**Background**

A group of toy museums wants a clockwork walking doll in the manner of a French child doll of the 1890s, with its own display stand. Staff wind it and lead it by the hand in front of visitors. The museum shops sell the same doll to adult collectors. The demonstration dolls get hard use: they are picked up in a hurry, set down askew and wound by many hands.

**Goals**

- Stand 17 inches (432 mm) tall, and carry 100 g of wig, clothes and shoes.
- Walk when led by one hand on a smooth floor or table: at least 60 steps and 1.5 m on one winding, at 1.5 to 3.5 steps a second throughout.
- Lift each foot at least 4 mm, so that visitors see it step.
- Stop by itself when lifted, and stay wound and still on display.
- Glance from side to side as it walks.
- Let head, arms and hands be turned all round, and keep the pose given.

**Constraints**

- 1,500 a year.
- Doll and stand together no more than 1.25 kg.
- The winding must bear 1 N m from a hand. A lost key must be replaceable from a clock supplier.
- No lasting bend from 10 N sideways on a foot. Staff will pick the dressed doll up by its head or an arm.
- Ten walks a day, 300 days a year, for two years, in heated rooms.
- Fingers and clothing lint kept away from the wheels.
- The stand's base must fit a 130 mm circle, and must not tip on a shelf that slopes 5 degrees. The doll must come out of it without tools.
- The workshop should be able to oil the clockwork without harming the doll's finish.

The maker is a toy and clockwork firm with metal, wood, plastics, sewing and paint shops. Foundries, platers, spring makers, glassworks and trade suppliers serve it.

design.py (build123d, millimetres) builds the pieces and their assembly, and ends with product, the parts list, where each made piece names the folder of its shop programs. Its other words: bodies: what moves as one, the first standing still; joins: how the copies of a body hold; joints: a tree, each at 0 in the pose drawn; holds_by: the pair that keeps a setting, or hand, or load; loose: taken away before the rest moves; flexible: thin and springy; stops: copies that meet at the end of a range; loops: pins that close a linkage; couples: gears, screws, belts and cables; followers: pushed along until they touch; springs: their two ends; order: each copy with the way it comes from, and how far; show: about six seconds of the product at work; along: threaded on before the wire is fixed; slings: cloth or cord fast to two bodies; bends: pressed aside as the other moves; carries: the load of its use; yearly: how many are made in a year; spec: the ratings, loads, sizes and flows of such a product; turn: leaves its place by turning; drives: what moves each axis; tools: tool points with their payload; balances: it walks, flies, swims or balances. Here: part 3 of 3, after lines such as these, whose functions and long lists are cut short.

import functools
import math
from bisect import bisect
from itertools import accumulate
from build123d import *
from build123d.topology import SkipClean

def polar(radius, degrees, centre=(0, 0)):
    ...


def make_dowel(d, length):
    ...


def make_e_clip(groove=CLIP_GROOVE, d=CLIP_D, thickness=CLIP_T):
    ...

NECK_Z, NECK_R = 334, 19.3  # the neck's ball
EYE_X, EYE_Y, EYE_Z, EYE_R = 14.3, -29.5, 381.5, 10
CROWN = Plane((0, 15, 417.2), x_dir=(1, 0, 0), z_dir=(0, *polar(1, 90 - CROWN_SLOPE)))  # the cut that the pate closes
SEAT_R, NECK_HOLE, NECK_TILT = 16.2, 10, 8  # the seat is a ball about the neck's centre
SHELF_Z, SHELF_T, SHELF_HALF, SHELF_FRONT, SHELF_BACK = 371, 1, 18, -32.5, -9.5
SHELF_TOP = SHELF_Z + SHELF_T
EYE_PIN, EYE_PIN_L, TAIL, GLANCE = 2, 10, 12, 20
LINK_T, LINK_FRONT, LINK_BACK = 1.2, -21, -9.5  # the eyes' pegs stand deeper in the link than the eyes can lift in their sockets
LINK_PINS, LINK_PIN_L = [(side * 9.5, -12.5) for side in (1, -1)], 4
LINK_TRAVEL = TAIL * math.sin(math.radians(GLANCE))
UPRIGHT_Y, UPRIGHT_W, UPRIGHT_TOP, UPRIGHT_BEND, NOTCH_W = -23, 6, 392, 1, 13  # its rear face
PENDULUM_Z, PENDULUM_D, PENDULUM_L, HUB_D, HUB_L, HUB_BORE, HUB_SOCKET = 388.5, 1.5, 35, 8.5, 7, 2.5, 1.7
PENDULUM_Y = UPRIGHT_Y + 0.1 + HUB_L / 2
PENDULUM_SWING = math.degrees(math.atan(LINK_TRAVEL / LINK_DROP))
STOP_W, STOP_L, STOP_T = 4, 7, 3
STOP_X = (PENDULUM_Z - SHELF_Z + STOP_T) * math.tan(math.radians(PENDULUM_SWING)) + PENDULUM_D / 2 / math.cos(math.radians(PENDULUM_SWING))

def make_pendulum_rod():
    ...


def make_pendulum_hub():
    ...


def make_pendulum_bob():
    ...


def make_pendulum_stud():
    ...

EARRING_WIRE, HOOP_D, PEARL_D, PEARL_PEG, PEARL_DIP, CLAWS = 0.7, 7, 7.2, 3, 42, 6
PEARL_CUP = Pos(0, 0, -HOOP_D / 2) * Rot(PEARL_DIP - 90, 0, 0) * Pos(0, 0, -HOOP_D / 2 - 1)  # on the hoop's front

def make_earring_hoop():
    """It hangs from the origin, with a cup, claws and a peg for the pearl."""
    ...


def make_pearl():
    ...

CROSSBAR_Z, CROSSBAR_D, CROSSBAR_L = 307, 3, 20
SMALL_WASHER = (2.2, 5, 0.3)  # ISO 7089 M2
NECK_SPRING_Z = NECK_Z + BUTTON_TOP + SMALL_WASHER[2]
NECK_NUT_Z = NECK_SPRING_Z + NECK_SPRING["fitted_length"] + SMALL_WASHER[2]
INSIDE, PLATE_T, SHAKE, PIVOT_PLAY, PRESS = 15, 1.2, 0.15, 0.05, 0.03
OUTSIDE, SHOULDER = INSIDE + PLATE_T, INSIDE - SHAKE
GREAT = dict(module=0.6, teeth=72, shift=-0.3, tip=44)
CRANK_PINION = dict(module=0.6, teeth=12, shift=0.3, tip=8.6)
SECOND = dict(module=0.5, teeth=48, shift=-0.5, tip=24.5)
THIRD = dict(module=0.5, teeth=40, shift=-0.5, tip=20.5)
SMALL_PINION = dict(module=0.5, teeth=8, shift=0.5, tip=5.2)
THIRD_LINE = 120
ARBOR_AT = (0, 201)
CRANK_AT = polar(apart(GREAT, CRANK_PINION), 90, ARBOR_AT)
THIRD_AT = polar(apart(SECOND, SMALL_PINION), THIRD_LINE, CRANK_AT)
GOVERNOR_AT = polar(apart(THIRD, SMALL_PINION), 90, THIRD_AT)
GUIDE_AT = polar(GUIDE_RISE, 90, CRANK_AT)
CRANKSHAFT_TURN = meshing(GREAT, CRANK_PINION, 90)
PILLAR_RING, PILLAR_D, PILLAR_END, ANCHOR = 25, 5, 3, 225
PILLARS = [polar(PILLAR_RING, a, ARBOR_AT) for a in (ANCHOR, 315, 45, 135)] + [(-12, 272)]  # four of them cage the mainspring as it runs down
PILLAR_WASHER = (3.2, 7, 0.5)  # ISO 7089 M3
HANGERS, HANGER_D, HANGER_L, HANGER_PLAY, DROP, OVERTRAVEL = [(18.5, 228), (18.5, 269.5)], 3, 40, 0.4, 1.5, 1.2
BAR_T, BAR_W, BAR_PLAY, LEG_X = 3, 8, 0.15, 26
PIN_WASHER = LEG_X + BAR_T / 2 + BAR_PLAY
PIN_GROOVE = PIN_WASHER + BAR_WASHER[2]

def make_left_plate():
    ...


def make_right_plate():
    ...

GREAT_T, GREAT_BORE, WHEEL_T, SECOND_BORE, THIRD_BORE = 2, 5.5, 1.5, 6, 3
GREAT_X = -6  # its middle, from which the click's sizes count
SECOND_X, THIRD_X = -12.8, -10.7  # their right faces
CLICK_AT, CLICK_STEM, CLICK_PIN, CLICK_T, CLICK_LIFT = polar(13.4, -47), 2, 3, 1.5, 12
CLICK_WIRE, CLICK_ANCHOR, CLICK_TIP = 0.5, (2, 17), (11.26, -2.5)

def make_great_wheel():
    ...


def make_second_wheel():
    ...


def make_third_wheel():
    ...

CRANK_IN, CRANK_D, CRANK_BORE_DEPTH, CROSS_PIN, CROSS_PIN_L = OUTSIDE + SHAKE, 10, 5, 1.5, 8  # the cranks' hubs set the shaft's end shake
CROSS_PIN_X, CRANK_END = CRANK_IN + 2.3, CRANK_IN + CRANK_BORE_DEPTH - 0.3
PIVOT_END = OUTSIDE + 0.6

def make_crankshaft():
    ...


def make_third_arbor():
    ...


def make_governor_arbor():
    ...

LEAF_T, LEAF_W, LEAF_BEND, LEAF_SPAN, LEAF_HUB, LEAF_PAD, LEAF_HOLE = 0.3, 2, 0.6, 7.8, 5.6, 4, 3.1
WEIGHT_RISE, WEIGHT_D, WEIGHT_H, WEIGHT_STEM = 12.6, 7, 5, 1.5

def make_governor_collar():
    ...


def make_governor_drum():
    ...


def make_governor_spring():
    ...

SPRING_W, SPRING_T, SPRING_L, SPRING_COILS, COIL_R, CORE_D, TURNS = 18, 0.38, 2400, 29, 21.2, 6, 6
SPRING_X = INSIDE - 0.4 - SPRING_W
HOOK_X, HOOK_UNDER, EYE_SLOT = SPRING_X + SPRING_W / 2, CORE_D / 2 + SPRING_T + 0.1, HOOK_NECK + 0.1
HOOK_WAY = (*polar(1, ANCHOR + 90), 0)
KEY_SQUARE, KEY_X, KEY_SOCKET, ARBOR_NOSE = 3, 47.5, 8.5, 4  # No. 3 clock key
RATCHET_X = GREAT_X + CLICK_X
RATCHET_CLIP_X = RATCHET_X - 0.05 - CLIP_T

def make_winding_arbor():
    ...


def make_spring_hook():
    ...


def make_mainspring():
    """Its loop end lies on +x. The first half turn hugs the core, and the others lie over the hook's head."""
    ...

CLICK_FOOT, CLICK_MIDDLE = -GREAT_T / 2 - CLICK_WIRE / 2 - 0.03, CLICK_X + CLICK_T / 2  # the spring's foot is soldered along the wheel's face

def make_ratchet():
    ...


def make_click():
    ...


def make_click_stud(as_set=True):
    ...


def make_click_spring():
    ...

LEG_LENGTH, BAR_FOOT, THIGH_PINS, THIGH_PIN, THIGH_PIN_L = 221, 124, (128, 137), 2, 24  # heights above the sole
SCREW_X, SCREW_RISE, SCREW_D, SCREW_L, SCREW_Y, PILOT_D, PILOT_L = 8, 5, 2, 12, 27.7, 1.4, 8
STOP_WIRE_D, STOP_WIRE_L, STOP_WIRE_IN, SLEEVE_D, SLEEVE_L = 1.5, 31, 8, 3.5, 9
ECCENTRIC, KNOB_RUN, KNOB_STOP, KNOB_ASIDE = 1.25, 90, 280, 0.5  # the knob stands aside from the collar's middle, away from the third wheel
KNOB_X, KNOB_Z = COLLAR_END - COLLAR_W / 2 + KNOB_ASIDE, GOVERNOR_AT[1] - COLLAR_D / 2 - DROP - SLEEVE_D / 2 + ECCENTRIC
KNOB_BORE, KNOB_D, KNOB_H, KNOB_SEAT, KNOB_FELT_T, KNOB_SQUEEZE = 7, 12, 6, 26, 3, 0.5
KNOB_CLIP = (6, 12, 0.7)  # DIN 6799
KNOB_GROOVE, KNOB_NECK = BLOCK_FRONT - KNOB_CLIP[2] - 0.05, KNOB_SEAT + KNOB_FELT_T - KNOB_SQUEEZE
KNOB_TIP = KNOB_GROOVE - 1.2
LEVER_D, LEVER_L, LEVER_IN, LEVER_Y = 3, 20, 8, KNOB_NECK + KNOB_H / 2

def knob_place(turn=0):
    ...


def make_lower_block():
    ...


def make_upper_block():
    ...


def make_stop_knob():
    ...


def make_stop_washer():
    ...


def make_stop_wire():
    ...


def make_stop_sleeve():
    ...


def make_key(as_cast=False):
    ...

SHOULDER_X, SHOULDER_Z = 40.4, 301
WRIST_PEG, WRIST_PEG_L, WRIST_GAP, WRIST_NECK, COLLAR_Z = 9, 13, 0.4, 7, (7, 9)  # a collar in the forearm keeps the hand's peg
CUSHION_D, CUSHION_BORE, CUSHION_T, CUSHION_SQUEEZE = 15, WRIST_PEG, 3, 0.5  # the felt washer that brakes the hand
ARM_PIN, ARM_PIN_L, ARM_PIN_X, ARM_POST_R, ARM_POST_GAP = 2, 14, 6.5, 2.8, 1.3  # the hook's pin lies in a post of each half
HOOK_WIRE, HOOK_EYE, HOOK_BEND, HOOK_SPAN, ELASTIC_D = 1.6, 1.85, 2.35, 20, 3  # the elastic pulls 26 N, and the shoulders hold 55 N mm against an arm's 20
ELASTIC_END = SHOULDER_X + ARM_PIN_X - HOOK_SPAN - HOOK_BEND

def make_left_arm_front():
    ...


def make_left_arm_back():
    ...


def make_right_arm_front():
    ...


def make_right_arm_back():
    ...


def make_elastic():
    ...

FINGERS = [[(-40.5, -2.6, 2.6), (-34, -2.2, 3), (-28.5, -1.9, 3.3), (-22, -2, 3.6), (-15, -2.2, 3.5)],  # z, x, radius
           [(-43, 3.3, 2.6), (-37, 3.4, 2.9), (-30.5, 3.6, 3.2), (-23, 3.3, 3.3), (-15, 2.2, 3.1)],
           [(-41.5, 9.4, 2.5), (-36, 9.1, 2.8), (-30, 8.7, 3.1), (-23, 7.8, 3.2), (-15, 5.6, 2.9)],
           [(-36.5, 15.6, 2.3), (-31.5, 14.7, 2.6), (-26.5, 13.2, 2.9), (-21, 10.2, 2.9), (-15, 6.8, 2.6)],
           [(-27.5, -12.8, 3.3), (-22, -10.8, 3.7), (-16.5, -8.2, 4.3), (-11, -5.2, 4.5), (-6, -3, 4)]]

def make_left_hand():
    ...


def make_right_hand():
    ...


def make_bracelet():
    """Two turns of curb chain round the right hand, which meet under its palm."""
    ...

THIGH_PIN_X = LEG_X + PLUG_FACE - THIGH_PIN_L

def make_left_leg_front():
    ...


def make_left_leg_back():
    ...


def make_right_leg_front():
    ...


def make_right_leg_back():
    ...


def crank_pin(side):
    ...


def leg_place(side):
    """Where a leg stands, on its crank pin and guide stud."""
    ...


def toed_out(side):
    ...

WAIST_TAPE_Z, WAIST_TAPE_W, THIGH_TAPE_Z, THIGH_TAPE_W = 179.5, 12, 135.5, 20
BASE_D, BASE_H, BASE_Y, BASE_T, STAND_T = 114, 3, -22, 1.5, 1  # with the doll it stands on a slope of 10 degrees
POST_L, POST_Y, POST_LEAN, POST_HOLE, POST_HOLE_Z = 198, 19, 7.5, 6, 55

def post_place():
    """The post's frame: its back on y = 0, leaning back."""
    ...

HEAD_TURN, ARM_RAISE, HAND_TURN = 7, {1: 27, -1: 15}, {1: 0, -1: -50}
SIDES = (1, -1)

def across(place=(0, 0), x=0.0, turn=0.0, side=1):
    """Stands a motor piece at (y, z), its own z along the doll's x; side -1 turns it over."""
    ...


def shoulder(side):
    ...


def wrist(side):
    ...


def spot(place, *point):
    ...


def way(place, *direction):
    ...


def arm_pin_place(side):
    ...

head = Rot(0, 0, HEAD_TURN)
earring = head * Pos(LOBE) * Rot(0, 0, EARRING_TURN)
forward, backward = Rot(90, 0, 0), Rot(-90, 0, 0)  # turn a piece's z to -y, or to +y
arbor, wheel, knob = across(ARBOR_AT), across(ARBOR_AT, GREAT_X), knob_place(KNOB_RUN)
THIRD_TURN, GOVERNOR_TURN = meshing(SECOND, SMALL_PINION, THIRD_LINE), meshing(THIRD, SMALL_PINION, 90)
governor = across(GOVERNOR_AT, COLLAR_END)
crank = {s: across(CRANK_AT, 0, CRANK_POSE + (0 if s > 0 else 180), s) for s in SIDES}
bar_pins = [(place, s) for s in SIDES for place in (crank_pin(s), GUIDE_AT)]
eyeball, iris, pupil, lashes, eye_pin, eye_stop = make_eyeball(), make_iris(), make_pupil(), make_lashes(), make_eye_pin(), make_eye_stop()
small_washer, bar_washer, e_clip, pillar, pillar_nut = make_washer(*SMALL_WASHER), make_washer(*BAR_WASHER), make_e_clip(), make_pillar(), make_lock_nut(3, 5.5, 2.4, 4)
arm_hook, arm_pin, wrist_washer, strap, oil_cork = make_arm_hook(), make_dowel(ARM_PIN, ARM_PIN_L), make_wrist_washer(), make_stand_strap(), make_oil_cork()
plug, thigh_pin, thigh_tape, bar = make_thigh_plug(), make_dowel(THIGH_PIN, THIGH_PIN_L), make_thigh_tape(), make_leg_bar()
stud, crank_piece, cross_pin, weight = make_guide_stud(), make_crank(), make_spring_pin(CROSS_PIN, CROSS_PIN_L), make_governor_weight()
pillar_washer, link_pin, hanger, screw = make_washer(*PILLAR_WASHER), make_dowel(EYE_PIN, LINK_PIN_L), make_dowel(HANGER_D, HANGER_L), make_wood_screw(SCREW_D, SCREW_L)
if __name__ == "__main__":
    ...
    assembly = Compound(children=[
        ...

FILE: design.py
        head * Pos(0, PENDULUM_Y, PENDULUM_Z) * backward * make_pendulum_hub(),  # Pendulum hub-1
        head * Pos(0, PENDULUM_Y, PENDULUM_Z - PENDULUM_L) * make_pendulum_rod(),  # Pendulum rod-1
        head * Pos(0, PENDULUM_Y, PENDULUM_Z - PENDULUM_L) * make_pendulum_bob(),  # Pendulum bob-1
        head * Pos(0, UPRIGHT_Y, PENDULUM_Z) * backward * make_pendulum_stud(),  # Pendulum stud-1
        *[head * Pos(s * (STOP_X + STOP_W / 2), PENDULUM_Y, SHELF_Z - STOP_T) * eye_stop for s in SIDES],  # Eye stop
        earring * make_earring_hoop(),  # Earring hoop-1
        earring * PEARL_CUP * Pos(0, 0, -PEARL_D / 2) * make_pearl(),  # Pearl-1
        wrist(1) * make_left_arm_front(),  # Left arm front-1
        wrist(1) * make_left_arm_back(),  # Left arm back-1
        wrist(-1) * make_right_arm_front(),  # Right arm front-1
        wrist(-1) * make_right_arm_back(),  # Right arm back-1
        *[arm_pin_place(s) * Pos(0, -ARM_PIN_L / 2, 0) * backward * arm_pin for s in SIDES],  # Arm pin
        *[arm_pin_place(s) * Rot(0, 0, 90 - 90 * s) * arm_hook for s in SIDES],  # Arm hook
        Pos(0, 0, SHOULDER_Z) * make_elastic(),  # Elastic-1
        wrist(1) * Rot(0, 0, HAND_TURN[1]) * make_left_hand(),  # Left hand-1
        wrist(-1) * Rot(0, 0, HAND_TURN[-1]) * make_right_hand(),  # Right hand-1
        *[wrist(s) * Pos(0, 0, -WRIST_GAP - CUSHION_SQUEEZE / 2) * wrist_washer for s in SIDES],  # Wrist washer
        wrist(-1) * Rot(0, 0, HAND_TURN[-1]) * make_bracelet(),  # Bracelet-1
        toed_out(1) * make_left_leg_front(),  # Left leg front-1
        toed_out(1) * make_left_leg_back(),  # Left leg back-1
        toed_out(-1) * make_right_leg_front(),  # Right leg front-1
        toed_out(-1) * make_right_leg_back(),  # Right leg back-1
        *[leg_place(s) * Pos(s * LEG_X, 0, 0) * Rot(0, 0, 90 - 90 * s) * plug for s in SIDES],  # Thigh plug
        *[leg_place(s) * Pos(s * THIGH_PIN_X, 0, z) * Rot(0, s * 90, 0) * thigh_pin for s in SIDES for z in THIGH_PINS],  # Thigh pin
        *[leg_place(s) * Pos(s * LEG_X, 0, THIGH_TAPE_Z) * thigh_tape for s in SIDES],  # Thigh tape
        *[leg_place(s) * across((0, LEG_LENGTH), s * (LEG_X - BAR_T / 2), 90 - 90 * s, s) * bar for s in SIDES],  # Leg bar
        across(x=INSIDE) * make_left_plate(),  # Left plate-1
        across(x=-OUTSIDE) * make_right_plate(),  # Right plate-1
        *[across(place) * pillar for place in PILLARS],  # Pillar
        *[across(place, OUTSIDE) * pillar_washer for place in PILLARS],  # Pillar washer
        *[across(place, OUTSIDE + PILLAR_WASHER[2]) * pillar_nut for place in PILLARS],  # Pillar nut
        *[across(GUIDE_AT, side=s) * stud for s in SIDES],  # Guide stud
        across(GOVERNOR_AT) * make_governor_drum(),  # Governor drum-1
        arbor * make_winding_arbor(),  # Winding arbor-1
        arbor * Plane((0, 0, HOOK_X), z_dir=HOOK_WAY).location * make_spring_hook(),  # Spring hook-1
        across(ARBOR_AT, SPRING_X, ANCHOR) * make_mainspring(),  # Mainspring-1
        across(ARBOR_AT, GREAT_X - GREAT_T / 2) * make_great_wheel(),  # Great wheel-1
        across(ARBOR_AT, RATCHET_X) * make_ratchet(),  # Ratchet-1
        across(ARBOR_AT, RATCHET_CLIP_X) * e_clip,  # Ratchet clip-1
        across(ARBOR_AT, RATCHET_X) * make_click(),  # Click-1
        wheel * Pos(*CLICK_AT) * Rot(180, 0, 0) * make_click_stud(),  # Click stud-1
        wheel * make_click_spring(),  # Click spring-1
        across(CRANK_AT, 0, CRANKSHAFT_TURN) * make_crankshaft(),  # Crankshaft-1
        across(CRANK_AT, SECOND_X) * make_second_wheel(),  # Second wheel-1
        across(THIRD_AT, 0, THIRD_TURN) * make_third_arbor(),  # Third arbor-1
        across(THIRD_AT, THIRD_X) * make_third_wheel(),  # Third wheel-1
        across(GOVERNOR_AT, 0, GOVERNOR_TURN) * make_governor_arbor(),  # Governor arbor-1
        across(GOVERNOR_AT) * make_governor_collar(),  # Governor collar-1
        governor * make_governor_spring(),  # Governor spring-1
        *[governor * Pos(s * LEAF_SPAN / 2, 0, WEIGHT_RISE) * Rot(0, s * 90, 0) * weight for s in SIDES],  # Governor weight
        *[crank[s] * crank_piece for s in SIDES],  # Crank
        *[crank[s] * Pos(0, 0, CROSS_PIN_X) * forward * cross_pin for s in SIDES],  # Cross pin
        *[across(place, s * PIN_WASHER, side=s) * bar_washer for place, s in bar_pins],  # Bar washer
        *[across(place, s * (PIN_GROOVE + 0.02), side=s) * e_clip for place, s in bar_pins],  # Bar clip
        Pos(0, *HANGERS[0]) * make_lower_block(),  # Lower block-1
        Pos(0, *HANGERS[1]) * make_upper_block(),  # Upper block-1
        *[across(place, -HANGER_L / 2) * hanger for place in HANGERS],  # Hanger pin
        *[Pos(s * SCREW_X, SCREW_Y, z + SCREW_RISE) * backward * screw for _, z in HANGERS for s in SIDES],  # Block screw
        knob * make_stop_knob(),  # Stop knob-1
        knob * Pos(KNOB_D / 2 - LEVER_IN, 0, LEVER_Y) * Rot(0, 90, 0) * make_dowel(LEVER_D, LEVER_L),  # Stop lever-1
        knob * Pos(ECCENTRIC, 0, KNOB_TIP + STOP_WIRE_IN - STOP_WIRE_L) * make_stop_wire(),  # Stop wire-1
        knob * Pos(ECCENTRIC, 0, KNOB_TIP + STOP_WIRE_IN - STOP_WIRE_L) * make_stop_sleeve(),  # Stop sleeve-1
        knob_place() * Pos(0, 0, KNOB_SEAT - KNOB_SQUEEZE / 2) * make_stop_washer(),  # Stop washer-1
        knob_place(90) * Pos(0, 0, KNOB_GROOVE + 0.02) * make_e_clip(*KNOB_CLIP),  # Stop clip-1
        arbor * make_key(),  # Key-1
    ])


def made(material, finish, *names, **more):
    return {name: {"folder": name.lower().replace(" ", "_"), "material": material, "finish": finish, **more} for name in names}


def copies(name, *numbers):
    return [f"{name}-{k}" for k in numbers]


def halves(name):
    return [f"{name} front-1", f"{name} back-1"]


def put(names, direction=None, travel=30, **more):
    return {"put": [names] if isinstance(names, str) else names, **({"from": direction, "travel": travel} if direction else {}), **more}


def hinge(name, on, moves, at, axis, **more):
    return {"name": name, "type": "hinge", "on": on, "moves": moves, "at": at, "axis": axis, **more}


X, Y, Z, NX, NY, NZ = (1, 0, 0), (0, 1, 0), (0, 0, 1), (-1, 0, 0), (0, -1, 0), (0, 0, -1)
HAND = {1: "Left", -1: "Right"}
STOPPED = {"stop": KNOB_STOP - KNOB_RUN}
SHELLS = ("Head", "Torso", "Left arm", "Right arm", "Left leg", "Right leg")
NUMBER, FIVE = {1: 1, -1: 2}, (1, 2, 3, 4, 5)
BODY_PAINT, BISQUE, CREAM, STAND_PAINT = "#dcae62 paint", "#e3b7a2 paint", "#dedbbd fabric", "#d3dcdf paint"


def leg_parts(s):
    k = NUMBER[s]
    return [*halves(f"{HAND[s]} leg"), f"Thigh plug-{k}", f"Thigh tape-{k}", f"Leg bar-{k}", *copies("Thigh pin", 2 * k - 1, 2 * k)]


product = {
    "name": "Clockwork walking doll, 17 inch, on its stand",
    "yearly": 1500,
    "pieces": {
        **made("melamine", BISQUE, "Head front", "Head back"),
        **made("bakelite", BODY_PAINT, *[f"{shell} {half}" for shell in SHELLS[1:] for half in ("front", "back")], "Left hand", "Right hand"),
        **made("spruce", "spruce", "Pate"),
        **made("melamine", "#f4f1e6 plastic", "Eyeball"),
        **made("acrylic", "#f4f1e6 plastic", "Teeth"),
        **made("felt", "#8c2a1e felt", "Mouth felt"),
        **made("felt", "white felt", "Neck felt"),
        **made("cork", "cork", "Eye stop"),
        **made("felt", "#c89a55 felt", "Wrist washer", "Stop washer"),
        **made("fabric", CREAM, "Waist tape", "Thigh tape"),
        **made("fabric", CREAM, "Left hip cloth", "Right hip cloth"),
        **made("beech", "beech", "Neck button", "Thigh plug", "Lower block", "Upper block"),
        **made("brass C260", "brass", "Left plate", "Right plate", "Great wheel", "Second wheel", "Third wheel", "Eye frame", "Eye link", "Pendulum rod"),
        **made("brass C360", "brass", "Governor drum", "Governor collar", "Pendulum hub", "Pendulum bob", "Pendulum stud", "Eye pin", "Stop knob"),
        **made("free-cutting steel 11SMnPb30", "steel", "Governor weight"),
        **made("alloy steel 42CrMo4", "nickel", "Key"),  # the usual grade for a strong lost-wax casting: its bow bears a hand's 1 N m
        **made("phosphor bronze", "phosphor bronze", "Governor spring", flexible=True),
        **made("alloy steel 42CrMo4", "steel", "Winding arbor"),  # bought toughened, 30 HRC: its square bears a hand's 1 N m
        **made("steel C45", "steel", "Crankshaft", "Third arbor", "Governor arbor", "Crank", "Spring hook"),
        **made("cold-heading steel C10C", "steel", "Pillar", "Click stud", set=True),
        **made("brass C260", "brass", "Guide stud", set=True),
        **made("alloy steel 42CrMo4", "blackened steel", "Leg bar"),  # bought toughened, 30 HRC: it springs back from 45 N sideways on the foot
        **made("stainless steel 304", "steel", "Arm hook"),
        **made("stainless spring steel 301", "steel", "Neck hook"),  # hard-drawn, with a rolled thread: it bears a push on the head against the neck's stop
        **made("spring steel", "blackened steel", "Ratchet", "Click"),
        **made("spring steel", "steel", "Neck spring"),
        **made("spring steel", "steel", "Click spring", "Stop wire", flexible=True),
        **made("steel DC01", STAND_PAINT, "Stand base"),
        **made("mild steel S235", STAND_PAINT, "Stand foot", "Stand post", "Stand strap"),
        **made("spring steel", STAND_PAINT, "Stand clip", flexible=True),
        "Mainspring": {"bought": f"loop-end clock mainspring {SPRING_W} x {SPRING_T} x {SPRING_L}, keyhole eye, sold in a retaining clamp", "material": "spring steel", "finish": "blackened steel", "grams": 129, "flexible": True},
        "Iris": {"bought": "glass doll's iris with fused pupil, 10 mm", "material": "glass", "finish": "#44596b plastic", "grams": 0.3},
        "Pupil": {"bought": "glass doll's iris with fused pupil, 10 mm", "material": "glass", "finish": "black plastic", "grams": 0.05},
        "Lashes": {"bought": "mohair eyelash strip, 15 mm", "material": "felt", "finish": "#4a2c17 felt", "grams": 0.02},

        "Elastic": {"bought": "doll stringing elastic, 3 mm, in a loop of 64 mm, 26 N as fitted", "material": "rubber", "finish": "white rubber", "grams": 0.55},
        "Earring hoop": {"bought": "gilt earring hoop with pearl cup", "material": "brass", "finish": "gold", "grams": 0.17},
        "Pearl": {"bought": "half-drilled glass pearl, 7 mm", "material": "glass", "finish": "#efe8d2 plastic", "grams": 0.45},
        "Bracelet": {"bought": "gilt curb chain bracelet, 3 mm", "material": "brass", "finish": "gold", "grams": 2.5},
        "Oil cork": {"bought": "square tapered cork, 5 to 5.5 mm, 5 long, cut to order", "material": "cork", "finish": "cork", "grams": 0.03},
        "Stop sleeve": {"bought": "nitrile sleeving, 1.4 bore x 3.5, 9 long", "material": "rubber NBR", "finish": "black rubber", "grams": 0.09},
        "Cross pin": {"bought": f"slotted spring pin ISO 8752 {CROSS_PIN} x {CROSS_PIN_L}, heavy duty, 1.58 kN", "material": "spring steel", "finish": "oiled spring steel", "grams": 0.066, "flexible": True},
        **{name: {"bought": f"ISO2338 {d}x{length}"} for name, d, length in (
            ("Crossbar", CROSSBAR_D, CROSSBAR_L), ("Hanger pin", HANGER_D, HANGER_L), ("Link pin", EYE_PIN, LINK_PIN_L), ("Arm pin", ARM_PIN, ARM_PIN_L),
            ("Stop lever", LEVER_D, LEVER_L), ("Thigh pin", THIGH_PIN, THIGH_PIN_L))},
        "Neck washer": {"bought": "ISO7089 M2"}, "Neck nut": {"bought": "ISO10511 M2"}, "Pillar washer": {"bought": "ISO7089 M3"}, "Pillar nut": {"bought": "ISO10511 M3"}, "Bar washer": {"bought": "ISO7089 M4"},
        "Bar clip": {"bought": "DIN6799 3.2"}, "Ratchet clip": {"bought": "DIN6799 3.2"}, "Stop clip": {"bought": "DIN6799 6"}, "Block screw": {"bought": f"WOOD {SCREW_D}x{SCREW_L}"},
    },
    "bodies": {
        "torso": halves("Torso"),
        "stand": ["Stand base-1", "Stand foot-1", "Stand post-1", *copies("Stand strap", 1, 2, 3), "Stand clip-1"],
        "motor": ["Left plate-1", "Right plate-1", *copies("Pillar", *FIVE), *copies("Pillar washer", *FIVE), *copies("Pillar nut", *FIVE), *copies("Guide stud", 1, 2), "Governor drum-1", "Mainspring-1",
                  *copies("Bar washer", 2, 4), *copies("Bar clip", 2, 4)],
        "great wheel": ["Great wheel-1", "Click stud-1", "Click spring-1"],
        "winding arbor": ["Winding arbor-1", "Spring hook-1", "Ratchet-1", "Ratchet clip-1"], "key": ["Key-1"],
        "stop knob": ["Stop knob-1", "Stop lever-1", "Stop wire-1", "Stop sleeve-1", "Stop clip-1"],
        "click": ["Click-1"],
        "crankshaft": ["Crankshaft-1", "Second wheel-1", *copies("Crank", 1, 2), *copies("Cross pin", 1, 2), *copies("Bar washer", 1, 3), *copies("Bar clip", 1, 3)],
        "third arbor": ["Third arbor-1", "Third wheel-1"],
        "governor": ["Governor arbor-1", "Governor collar-1", "Governor spring-1", *copies("Governor weight", 1, 2)],
        "left leg": leg_parts(1), "right leg": leg_parts(-1),
        "left arm": [*halves("Left arm"), "Arm pin-1", "Arm hook-1", "Wrist washer-1"],
        "right arm": [*halves("Right arm"), "Arm pin-2", "Arm hook-2", "Wrist washer-2"],
        "left hand": ["Left hand-1"], "right hand": ["Right hand-1", "Bracelet-1"], "earring": ["Earring hoop-1", "Pearl-1"],
        "head": [*halves("Head"), "Pate-1", "Teeth-1", "Mouth felt-1", *copies("Lashes", 1, 2), "Eye frame-1", *copies("Eye pin", 1, 2), *copies("Link pin", 1, 2), "Pendulum stud-1", *copies("Eye stop", 1, 2)],
        "left eye": ["Eyeball-1", "Iris-1", "Pupil-1"], "right eye": ["Eyeball-2", "Iris-2", "Pupil-2"], "eye link": ["Eye link-1"], "pendulum": ["Pendulum hub-1", "Pendulum rod-1", "Pendulum bob-1"],
    },
    "joins": [
        ["Stand foot-1", "Stand base-1", "weld"], ["Stand post-1", "Stand foot-1", "weld"], ["Stand post-1", "Stand base-1", "weld"],  # TIG
        *[[strap, "Stand post-1", "weld"] for strap in copies("Stand strap", 1, 2, 3)],
        ["Stand clip-1", "Stand post-1", "clamp"],  # it slides in the channel for height and stays by its spring; fixed at this doll's height
        *[[*halves(shell), "glue"] for shell in SHELLS],  # as on a composition body, the torso's seam is parted to repair the motor
        ["Waist tape-1", "Torso front-1", "glue"], ["Waist tape-1", "Torso back-1", "glue"],
        *[[f"{side} hip cloth-1", f"Torso {half}-1", "glue"] for side in HAND.values() for half in ("front", "back")], ["Left hip cloth-1", "Right hip cloth-1", "sew"],
        ["Crossbar-1", "Torso back-1", "glue"], ["Neck felt-1", "Neck button-1", "glue"],
        ["Hanger pin-1", "Lower block-1", "press"], ["Hanger pin-2", "Upper block-1", "press"],
        ["Stop wire-1", "Stop knob-1", "solder"], ["Stop lever-1", "Stop knob-1", "solder"], ["Stop clip-1", "Stop knob-1", "snap"], ["Stop washer-1", "Torso back-1", "glue"],
        *[[cork, "Torso back-1", "press"] for cork in copies("Oil cork", 1, 2, 3)],
        *[[name, "Head front-1", "glue"] for name in ("Teeth-1", "Eye frame-1", "Lashes-1", "Lashes-2")], ["Pate-1", "Head back-1", "glue"], ["Mouth felt-1", "Teeth-1", "glue"],
        ["Pendulum stud-1", "Eye frame-1", "solder"], ["Pendulum rod-1", "Pendulum hub-1", "solder"], ["Pendulum bob-1", "Pendulum rod-1", "solder"],
        ["Pearl-1", "Earring hoop-1", "glue"],
        *[[f"Pillar-{k}", "Right plate-1", "stake"] for k in FIVE], ["Governor drum-1", "Left plate-1", "solder"],
        ["Click stud-1", "Great wheel-1", "stake"], ["Click spring-1", "Great wheel-1", "solder"], ["Spring hook-1", "Winding arbor-1", "press"], ["Ratchet clip-1", "Winding arbor-1", "snap"],
        ["Stop sleeve-1", "Stop wire-1", "press"],
        ["Second wheel-1", "Crankshaft-1", "press"], ["Third wheel-1", "Third arbor-1", "press"], ["Governor collar-1", "Governor arbor-1", "press"], ["Governor spring-1", "Governor collar-1", "solder"],
        *[join for s, k in NUMBER.items() for join in (
            [f"Guide stud-{k}", f"{HAND[s]} plate-1", "stake"], [f"Cross pin-{k}", f"Crank-{k}", "press"], [f"Cross pin-{k}", "Crankshaft-1", "press"],
            [f"Bar clip-{2 * k - 1}", f"Crank-{k}", "snap"], [f"Bar clip-{2 * k}", f"Guide stud-{k}", "snap"], [f"Governor weight-{k}", "Governor spring-1", "solder"],
            [f"Leg bar-{k}", f"Thigh plug-{k}", "glue"], *[[f"Thigh {name}-{k}", half, "glue"] for name in ("plug", "tape") for half in halves(f"{HAND[s]} leg")],
            [f"Thigh pin-{2 * k - 1}", f"Thigh plug-{k}", "press"], [f"Thigh pin-{2 * k}", f"Thigh plug-{k}", "press"],
            [f"Arm pin-{k}", f"{HAND[s]} arm back-1", "glue"], [f"Arm hook-{k}", f"Arm pin-{k}", "linked"],
            [f"Wrist washer-{k}", f"{HAND[s]} arm back-1", "glue"],
            [f"Iris-{k}", f"Eyeball-{k}", "glue"], [f"Eye pin-{k}", "Eye frame-1", "solder"], [f"Link pin-{k}", "Eye frame-1", "solder"], [f"Eye stop-{k}", "Eye frame-1", "glue"])],
    ],
    "joints": [
        {"name": "stand", "type": "slide", "on": "torso", "moves": "stand", "at": (0, POST_Y, BASE_H), "axis": Y, "range": [0, 130], "loose": True},  # in use the stand stays and the doll is drawn out of it
        {"name": "floor stop", "type": "slide", "on": "torso", "moves": "motor", "at": (0, *HANGERS[0]), "axis": Z, "range": [-DROP, 0], "holds_by": "load"},  # up while the feet carry the doll
        hinge("stop", "torso", "stop knob", (KNOB_X, HANGERS[0][0], KNOB_Z), Y, range=[0, STOPPED["stop"]], holds_by=["Stop washer-1", "Stop knob-1"]),
        hinge("crank", "motor", "crankshaft", (0, *CRANK_AT), X),
        hinge("great wheel", "motor", "great wheel", (0, *ARBOR_AT), X),
        hinge("wind", "great wheel", "winding arbor", (0, *ARBOR_AT), X, range=[0, 360 * TURNS], holds_by=["Click-1", "Ratchet-1"]),  # one way only, until the coil is tight; the key comes back with the great wheel
        {"name": "key", "type": "slide", "on": "winding arbor", "moves": "key", "at": (KEY_X, *ARBOR_AT), "axis": X, "range": [0, 85], "loose": True},
        hinge("click", "great wheel", "click", spot(wheel, *CLICK_AT, CLICK_MIDDLE), NX, range=[0, CLICK_LIFT]),
        hinge("third", "motor", "third arbor", (0, *THIRD_AT), X),
        hinge("governor", "motor", "governor", (0, *GOVERNOR_AT), X),
        *[joint for s, k in NUMBER.items() for side in [HAND[s].lower()] for joint in (
            hinge(f"{side} hip", "crankshaft", f"{side} leg", (s * LEG_X, *crank_pin(s)), X),
            hinge(f"{side} shoulder", "torso", f"{side} arm", spot(shoulder(s), 0, 0, 0), NX, holds_by=[f"{HAND[s]} arm back-1", "Torso back-1"]),
            hinge(f"{side} wrist", f"{side} arm", f"{side} hand", spot(wrist(s), 0, 0, 0), way(wrist(s), *Z), holds_by=[f"Wrist washer-{k}", f"{HAND[s]} hand-1"]))],
        {"name": "neck", "type": "ball", "on": "torso", "moves": "head", "at": (0, 0, NECK_Z), "axis": Z, "holds_by": ["Neck felt-1", "Head back-1"],
         "range": {"tilt": [-NECK_TILT, NECK_TILT], "lean": [-NECK_TILT, NECK_TILT], "turn": [-180, 180]}},
        hinge("earring", "head", "earring", spot(earring, 0, 0, 0), way(earring, *Y), slack=True),
        hinge("glance", "head", "pendulum", spot(head, 0, PENDULUM_Y, PENDULUM_Z), way(head, *Y), range=[-PENDULUM_SWING, PENDULUM_SWING], holds_by="load"),
        hinge("left eye", "head", "left eye", spot(head, EYE_X, EYE_Y, SHELF_TOP + 4), Z, range=[-GLANCE, GLANCE]),
        hinge("right eye", "head", "right eye", spot(head, -EYE_X, EYE_Y, SHELF_TOP + 4), Z, range=[-GLANCE, GLANCE]),
        {"name": "eye link", "type": "slide", "on": "head", "moves": "eye link", "at": spot(head, 0, LINK_PINS[0][1], SHELF_TOP + LINK_T / 2), "axis": way(head, *X), "range": [-LINK_TRAVEL, LINK_TRAVEL]},
    ],
    "stops": [{"joint": "floor stop", "at": -DROP, "between": ["Governor collar-1", "Stop sleeve-1"]}, {"joint": "floor stop", "at": 0, "between": ["Left plate-1", "Hanger pin-1"]},
              *[{"joint": "stop", "at": at, "between": ["Stop lever-1", "Torso back-1"]} for at in (0, STOPPED["stop"])],
              {"joint": "glance", "at": -PENDULUM_SWING, "between": ["Pendulum rod-1", "Eye stop-1"]}, {"joint": "glance", "at": PENDULUM_SWING, "between": ["Pendulum rod-1", "Eye stop-2"]}],
    "loops": [*[{"between": [f"{HAND[s].lower()} leg", "motor"], "type": "slot", "at": (s * LEG_X, *GUIDE_AT), "axis": X, "along": way(leg_place(s), *Z)} for s in SIDES],
              *[{"between": ["eye link", f"{HAND[s].lower()} eye"], "type": "slot", "at": spot(head, s * EYE_X, EYE_Y + TAIL, SHELF_TOP + LINK_T / 2), "axis": Z, "along": way(head, *Y)} for s in SIDES],
              {"between": ["pendulum", "eye link"], "type": "slot", "at": spot(head, 0, PENDULUM_Y, SHELF_TOP + LINK_T / 2), "axis": way(head, *Y), "along": Z}],
    "couples": [{"follows": "great wheel", "drive": "crank", "ratio": -CRANK_PINION["teeth"] / GREAT["teeth"], "between": ["Great wheel-1", "Crankshaft-1"]},
                {"follows": "third", "drive": "crank", "ratio": -SECOND["teeth"] / SMALL_PINION["teeth"], "between": ["Third arbor-1", "Second wheel-1"]},
                {"follows": "governor", "drive": "third", "ratio": -THIRD["teeth"] / SMALL_PINION["teeth"], "between": ["Governor arbor-1", "Third wheel-1"]}],
    "followers": [{"joint": "click", "between": ["Click-1", "Ratchet-1"], "toward": -1}],
    "bends": [["Click spring-1", "Click-1"], ["Stop sleeve-1", "Governor collar-1"], ["Stand clip-1", "Torso front-1"], ["Stand clip-1", "Torso back-1"]],
    "slings": [["Left hip cloth-1", "torso", "left leg"], ["Right hip cloth-1", "torso", "right leg"]],
    "springs": [{"copy": "Mainspring-1", "from": ["motor", (HOOK_X, *PILLARS[0])], "to": ["winding arbor", (HOOK_X, *polar(CORE_D / 2, ANCHOR + 90, ARBOR_AT))]},
                {"copy": "Click spring-1", "from": ["great wheel", spot(wheel, *CLICK_ANCHOR, CLICK_FOOT)], "to": ["click", spot(wheel, *CLICK_TIP, CLICK_MIDDLE)]},
                {"copy": "Elastic-1", "from": ["left arm", (ELASTIC_END + HOOK_BEND, 0, SHOULDER_Z)], "to": ["right arm", (-ELASTIC_END - HOOK_BEND, 0, SHOULDER_Z)]},
                {"copy": "Neck spring-1", "from": ["torso", (0, 0, NECK_SPRING_Z)], "to": ["torso", (0, 0, NECK_NUT_Z - SMALL_WASHER[2])]}],
    # The only supply is the mainspring. Through 6:1, at 0.8, it gives the cranks 0.083 N m wound and 0.047 after six turns; the governor holds them to 60 to 90 rpm.
    # At each change of feet they need 0.035: 0.025 to lift the dressed doll, 10 N at 2.5 mm a radian, and 0.010 for pins, journals and guides
    "drives": [{"joint": "crank", "by": ["Mainspring-1", "Winding arbor-1"], "rated": 0.047, "peak": 0.083, "speed": 500}],
    "tools": [{"on": "Torso front-1", "at": (0, 0, CRANK_AT[1]), "payload_kg": 0.1}, *[{"on": f"{HAND[s]} hand-1", "at": spot(wrist(s), 0, 0, FINGERS[1][0][0]), "payload_kg": 0} for s in SIDES]],
    "balances": True,  # it walks led by the hand, about 80 mm a second; on its bare feet it neither stands nor keeps upright alone
    "order": [
        {"group": "stand", "steps": [put("Stand base-1"), put("Stand post-1", Z), put("Stand foot-1", NY), put(copies("Stand strap", 1, 2, 3), way(post_place(), *NY)),
                                     put("Stand clip-1", way(post_place(), *Z), 130)]},
        {"group": "left plate", "steps": [put("Left plate-1"), put("Guide stud-1", X), put("Governor drum-1", NX)]},
        {"group": "great wheel", "steps": [put("Great wheel-1"), put("Click-1", NX), put("Click stud-1", NX), put("Click spring-1", NX)]},
        {"group": "winding arbor", "steps": [put("Winding arbor-1"), put("Spring hook-1", way(arbor, *HOOK_WAY)), put("@great wheel", NX), put("Ratchet-1", NX), put("Ratchet clip-1", NY)]},
        {"group": "crankshaft", "steps": [put("Crankshaft-1"), put("Second wheel-1", NX)]},
        {"group": "third arbor", "steps": [put("Third arbor-1"), put("Third wheel-1", X)]},
        {"group": "fly", "steps": [put("Governor spring-1"), put("Governor weight-1", Y), put("Governor weight-2", NY)]},
        {"group": "governor", "steps": [put("Governor arbor-1"), put("Governor collar-1", X), put("@fly", X)]},
        # The mainspring goes in shut in its clamp, so that it pulls on nothing, and its soft inner turn is sprung over the hook. With the nuts tight, a few turns of the key
        # free the clamp, which is drawn out below. The pace is set on the bench, before the motor is hung
        {"group": "motor", "steps": [
            put("Right plate-1"), put(copies("Pillar", *FIVE), X), put("Guide stud-2", NX), put("@crankshaft", X, 45),
            put("@third arbor", path=[(PIVOT_END - INSIDE + 0.05, 0, 0), (0, *polar(1.5, THIRD_LINE)), (40, 0, 0)]), put("@governor", X, 45), put("@winding arbor", path=[(0.1, 0, 0), (80, 0, 0)]),
            put("Mainspring-1", X, 60), put("@left plate", X, 45), put(copies("Pillar washer", *FIVE), X), put(copies("Pillar nut", *FIVE), X),
            *[step for s, k in NUMBER.items() for step in (
                put(f"Crank-{k}", (s, 0, 0)), put(f"Cross pin-{k}", way(crank[s], *Y), 15), put(f"Leg bar-{k}", (s, 0, 0), 35),
                put(copies("Bar washer", 2 * k - 1, 2 * k), (s, 0, 0)), put(copies("Bar clip", 2 * k - 1, 2 * k), NY, 12))]]},
        {"group": "stop", "steps": [put("Stop knob-1"), put("Stop lever-1", way(knob, *X)), put("Stop wire-1", NY), put("Stop sleeve-1", NY)]},
        {"group": "drawers", "steps": [put("Left hip cloth-1"), put("Right hip cloth-1", NX)]},
        {"group": "hung motor", "steps": [put("@motor"), put("Lower block-1", Y), put("Upper block-1", Y), put(copies("Hanger pin", 1, 2), X, 45)]},
        {"group": "eyes", "steps": [
            put("Eye frame-1"), put(copies("Eye pin", 1, 2), NZ), put(copies("Link pin", 1, 2), Z), put("Eye link-1", Z),
            put("Pendulum hub-1", way(head, *Y)), put("Pendulum stud-1", way(head, *Y)), put("Pendulum rod-1", NZ, 40), put("Pendulum bob-1", NZ),
            put("Eye stop-1", way(head, *X)), put("Eye stop-2", way(head, *NX)), put(copies("Eyeball", 1, 2), Z), *[put([f"Iris-{k}", f"Pupil-{k}"], way(head, *NY)) for k in (1, 2)]]},
        {"group": "neck button", "steps": [put("Neck button-1"), put("Neck felt-1", NZ)]},
        {"group": "head", "steps": [put("Head back-1"), put("Head front-1", way(head, *NY), 50)]},
        *[group for s, k in NUMBER.items() for group in (
            {"group": f"{HAND[s]} hand", "steps": [put(f"{HAND[s]} hand-1"), put(f"Wrist washer-{k}", way(wrist(s), *Z))]},
            {"group": f"{HAND[s]} arm", "steps": [put(f"{HAND[s]} arm back-1"), *[put(name, way(wrist(s), *NY)) for name in (f"Arm pin-{k}", f"Arm hook-{k}", f"@{HAND[s]} hand", f"{HAND[s]} arm front-1")]]},
            {"group": f"{HAND[s]} leg", "steps": [put(f"{HAND[s]} leg back-1"), put(f"{HAND[s]} leg front-1", way(toed_out(s), *NY), 50)]})],
        put("Torso back-1"), put("@hung motor", NY, 70), put(copies("Block screw", 1, 2, 3, 4), Y), put("Stop washer-1", Y), put("@stop", Y, 50), put("Stop clip-1", Z, 12),
        put("Neck hook-1", NY), put("Crossbar-1", NY, 45), put("Torso front-1", NY, 50), *[put(f"@{HAND[s]} arm", (s, 0, 0), 40) for s in SIDES],
        put("Elastic-1", in_place="threaded"), put("@drawers", NZ, 60),  # the elastic is hung on one arm's hook, drawn through the chest with a stringing hook, and hung on the other's
        *[step for s, k in NUMBER.items() for step in (
            put(f"Thigh plug-{k}", way(leg_place(s), *NZ)), put(copies("Thigh pin", 2 * k - 1, 2 * k), (s, 0, 0), 40),
            put(f"@{HAND[s]} leg", way(leg_place(s), *NZ), 50), put(f"Thigh tape-{k}", in_place="wound"))],
        put("Waist tape-1", in_place="wound"), put(copies("Oil cork", 1, 2, 3), Y),
        put("@head", Z, 50), put("@neck button", path=[(0, 0, 50), way(head, 0, 25, 70)]),
        *[put(name, path=[(0, 0, 50), way(head, 0, 25, 70)]) for name in ("Neck washer-1", "Neck spring-1", "Neck washer-2", "Neck nut-1")],
        *[put(name, path=[way(head, 0, 35, 0), way(head, 0, 25, 90)]) for name in ("Teeth-1", "Mouth felt-1")],
        put("@eyes", path=[way(head, 0, 16, 0), way(head, *CROWN.z_dir * 90)]), put(copies("Lashes", 1, 2), way(head, *NY)), put("Pate-1", way(head, *CROWN.z_dir)),
        put("Key-1", X), put("Earring hoop-1", in_place="opened"), put("Pearl-1", way(earring * PEARL_CUP, *NZ), 6), put("Bracelet-1", in_place="wound"), put("@stand", Y, 130),
    ],
    "show": [
        {"move": STOPPED, "seconds": 0.4}, {"move": {"wind": 360}, "seconds": 1},
        {"move": {"stand": 130, "left shoulder": 40, "right shoulder": 55, "right wrist": 50}, "seconds": 1}, {"move": {"stop": 0}, "seconds": 0.4},
        {"move": {"crank": 360, "glance": PENDULUM_SWING, "neck.turn": 20}, "seconds": 0.9, "steady": True},
        {"move": {"crank": 720, "glance": -PENDULUM_SWING, "neck.turn": 0, "neck.tilt": 5, "left wrist": 60}, "seconds": 0.9, "steady": True},
        {"move": {"crank": 1080, "glance": PENDULUM_SWING, "neck.turn": -30, "neck.tilt": 0}, "seconds": 0.9, "steady": True},
        {"move": {"crank": 1440, "glance": 0, "neck.turn": 0, "left wrist": 0}, "seconds": 0.9, "steady": True},
        {"move": {"floor stop": -DROP}, "seconds": 0.3}, {"move": {"floor stop": 0}, "seconds": 0.2}, {"move": STOPPED, "seconds": 0.4}],
    "carries": [{"on": ["Pate-1"], "newtons": 1}],  # wig and clothes
    "spec": {"size": [None, None, 435], "grams": 990,  # an estimate: 800 for the doll and 190 for its stand
             "loads": [{"joint": "wind", "newton_metres": 1}, {"joint": "crank", "newton_metres": 0.083}]},
}
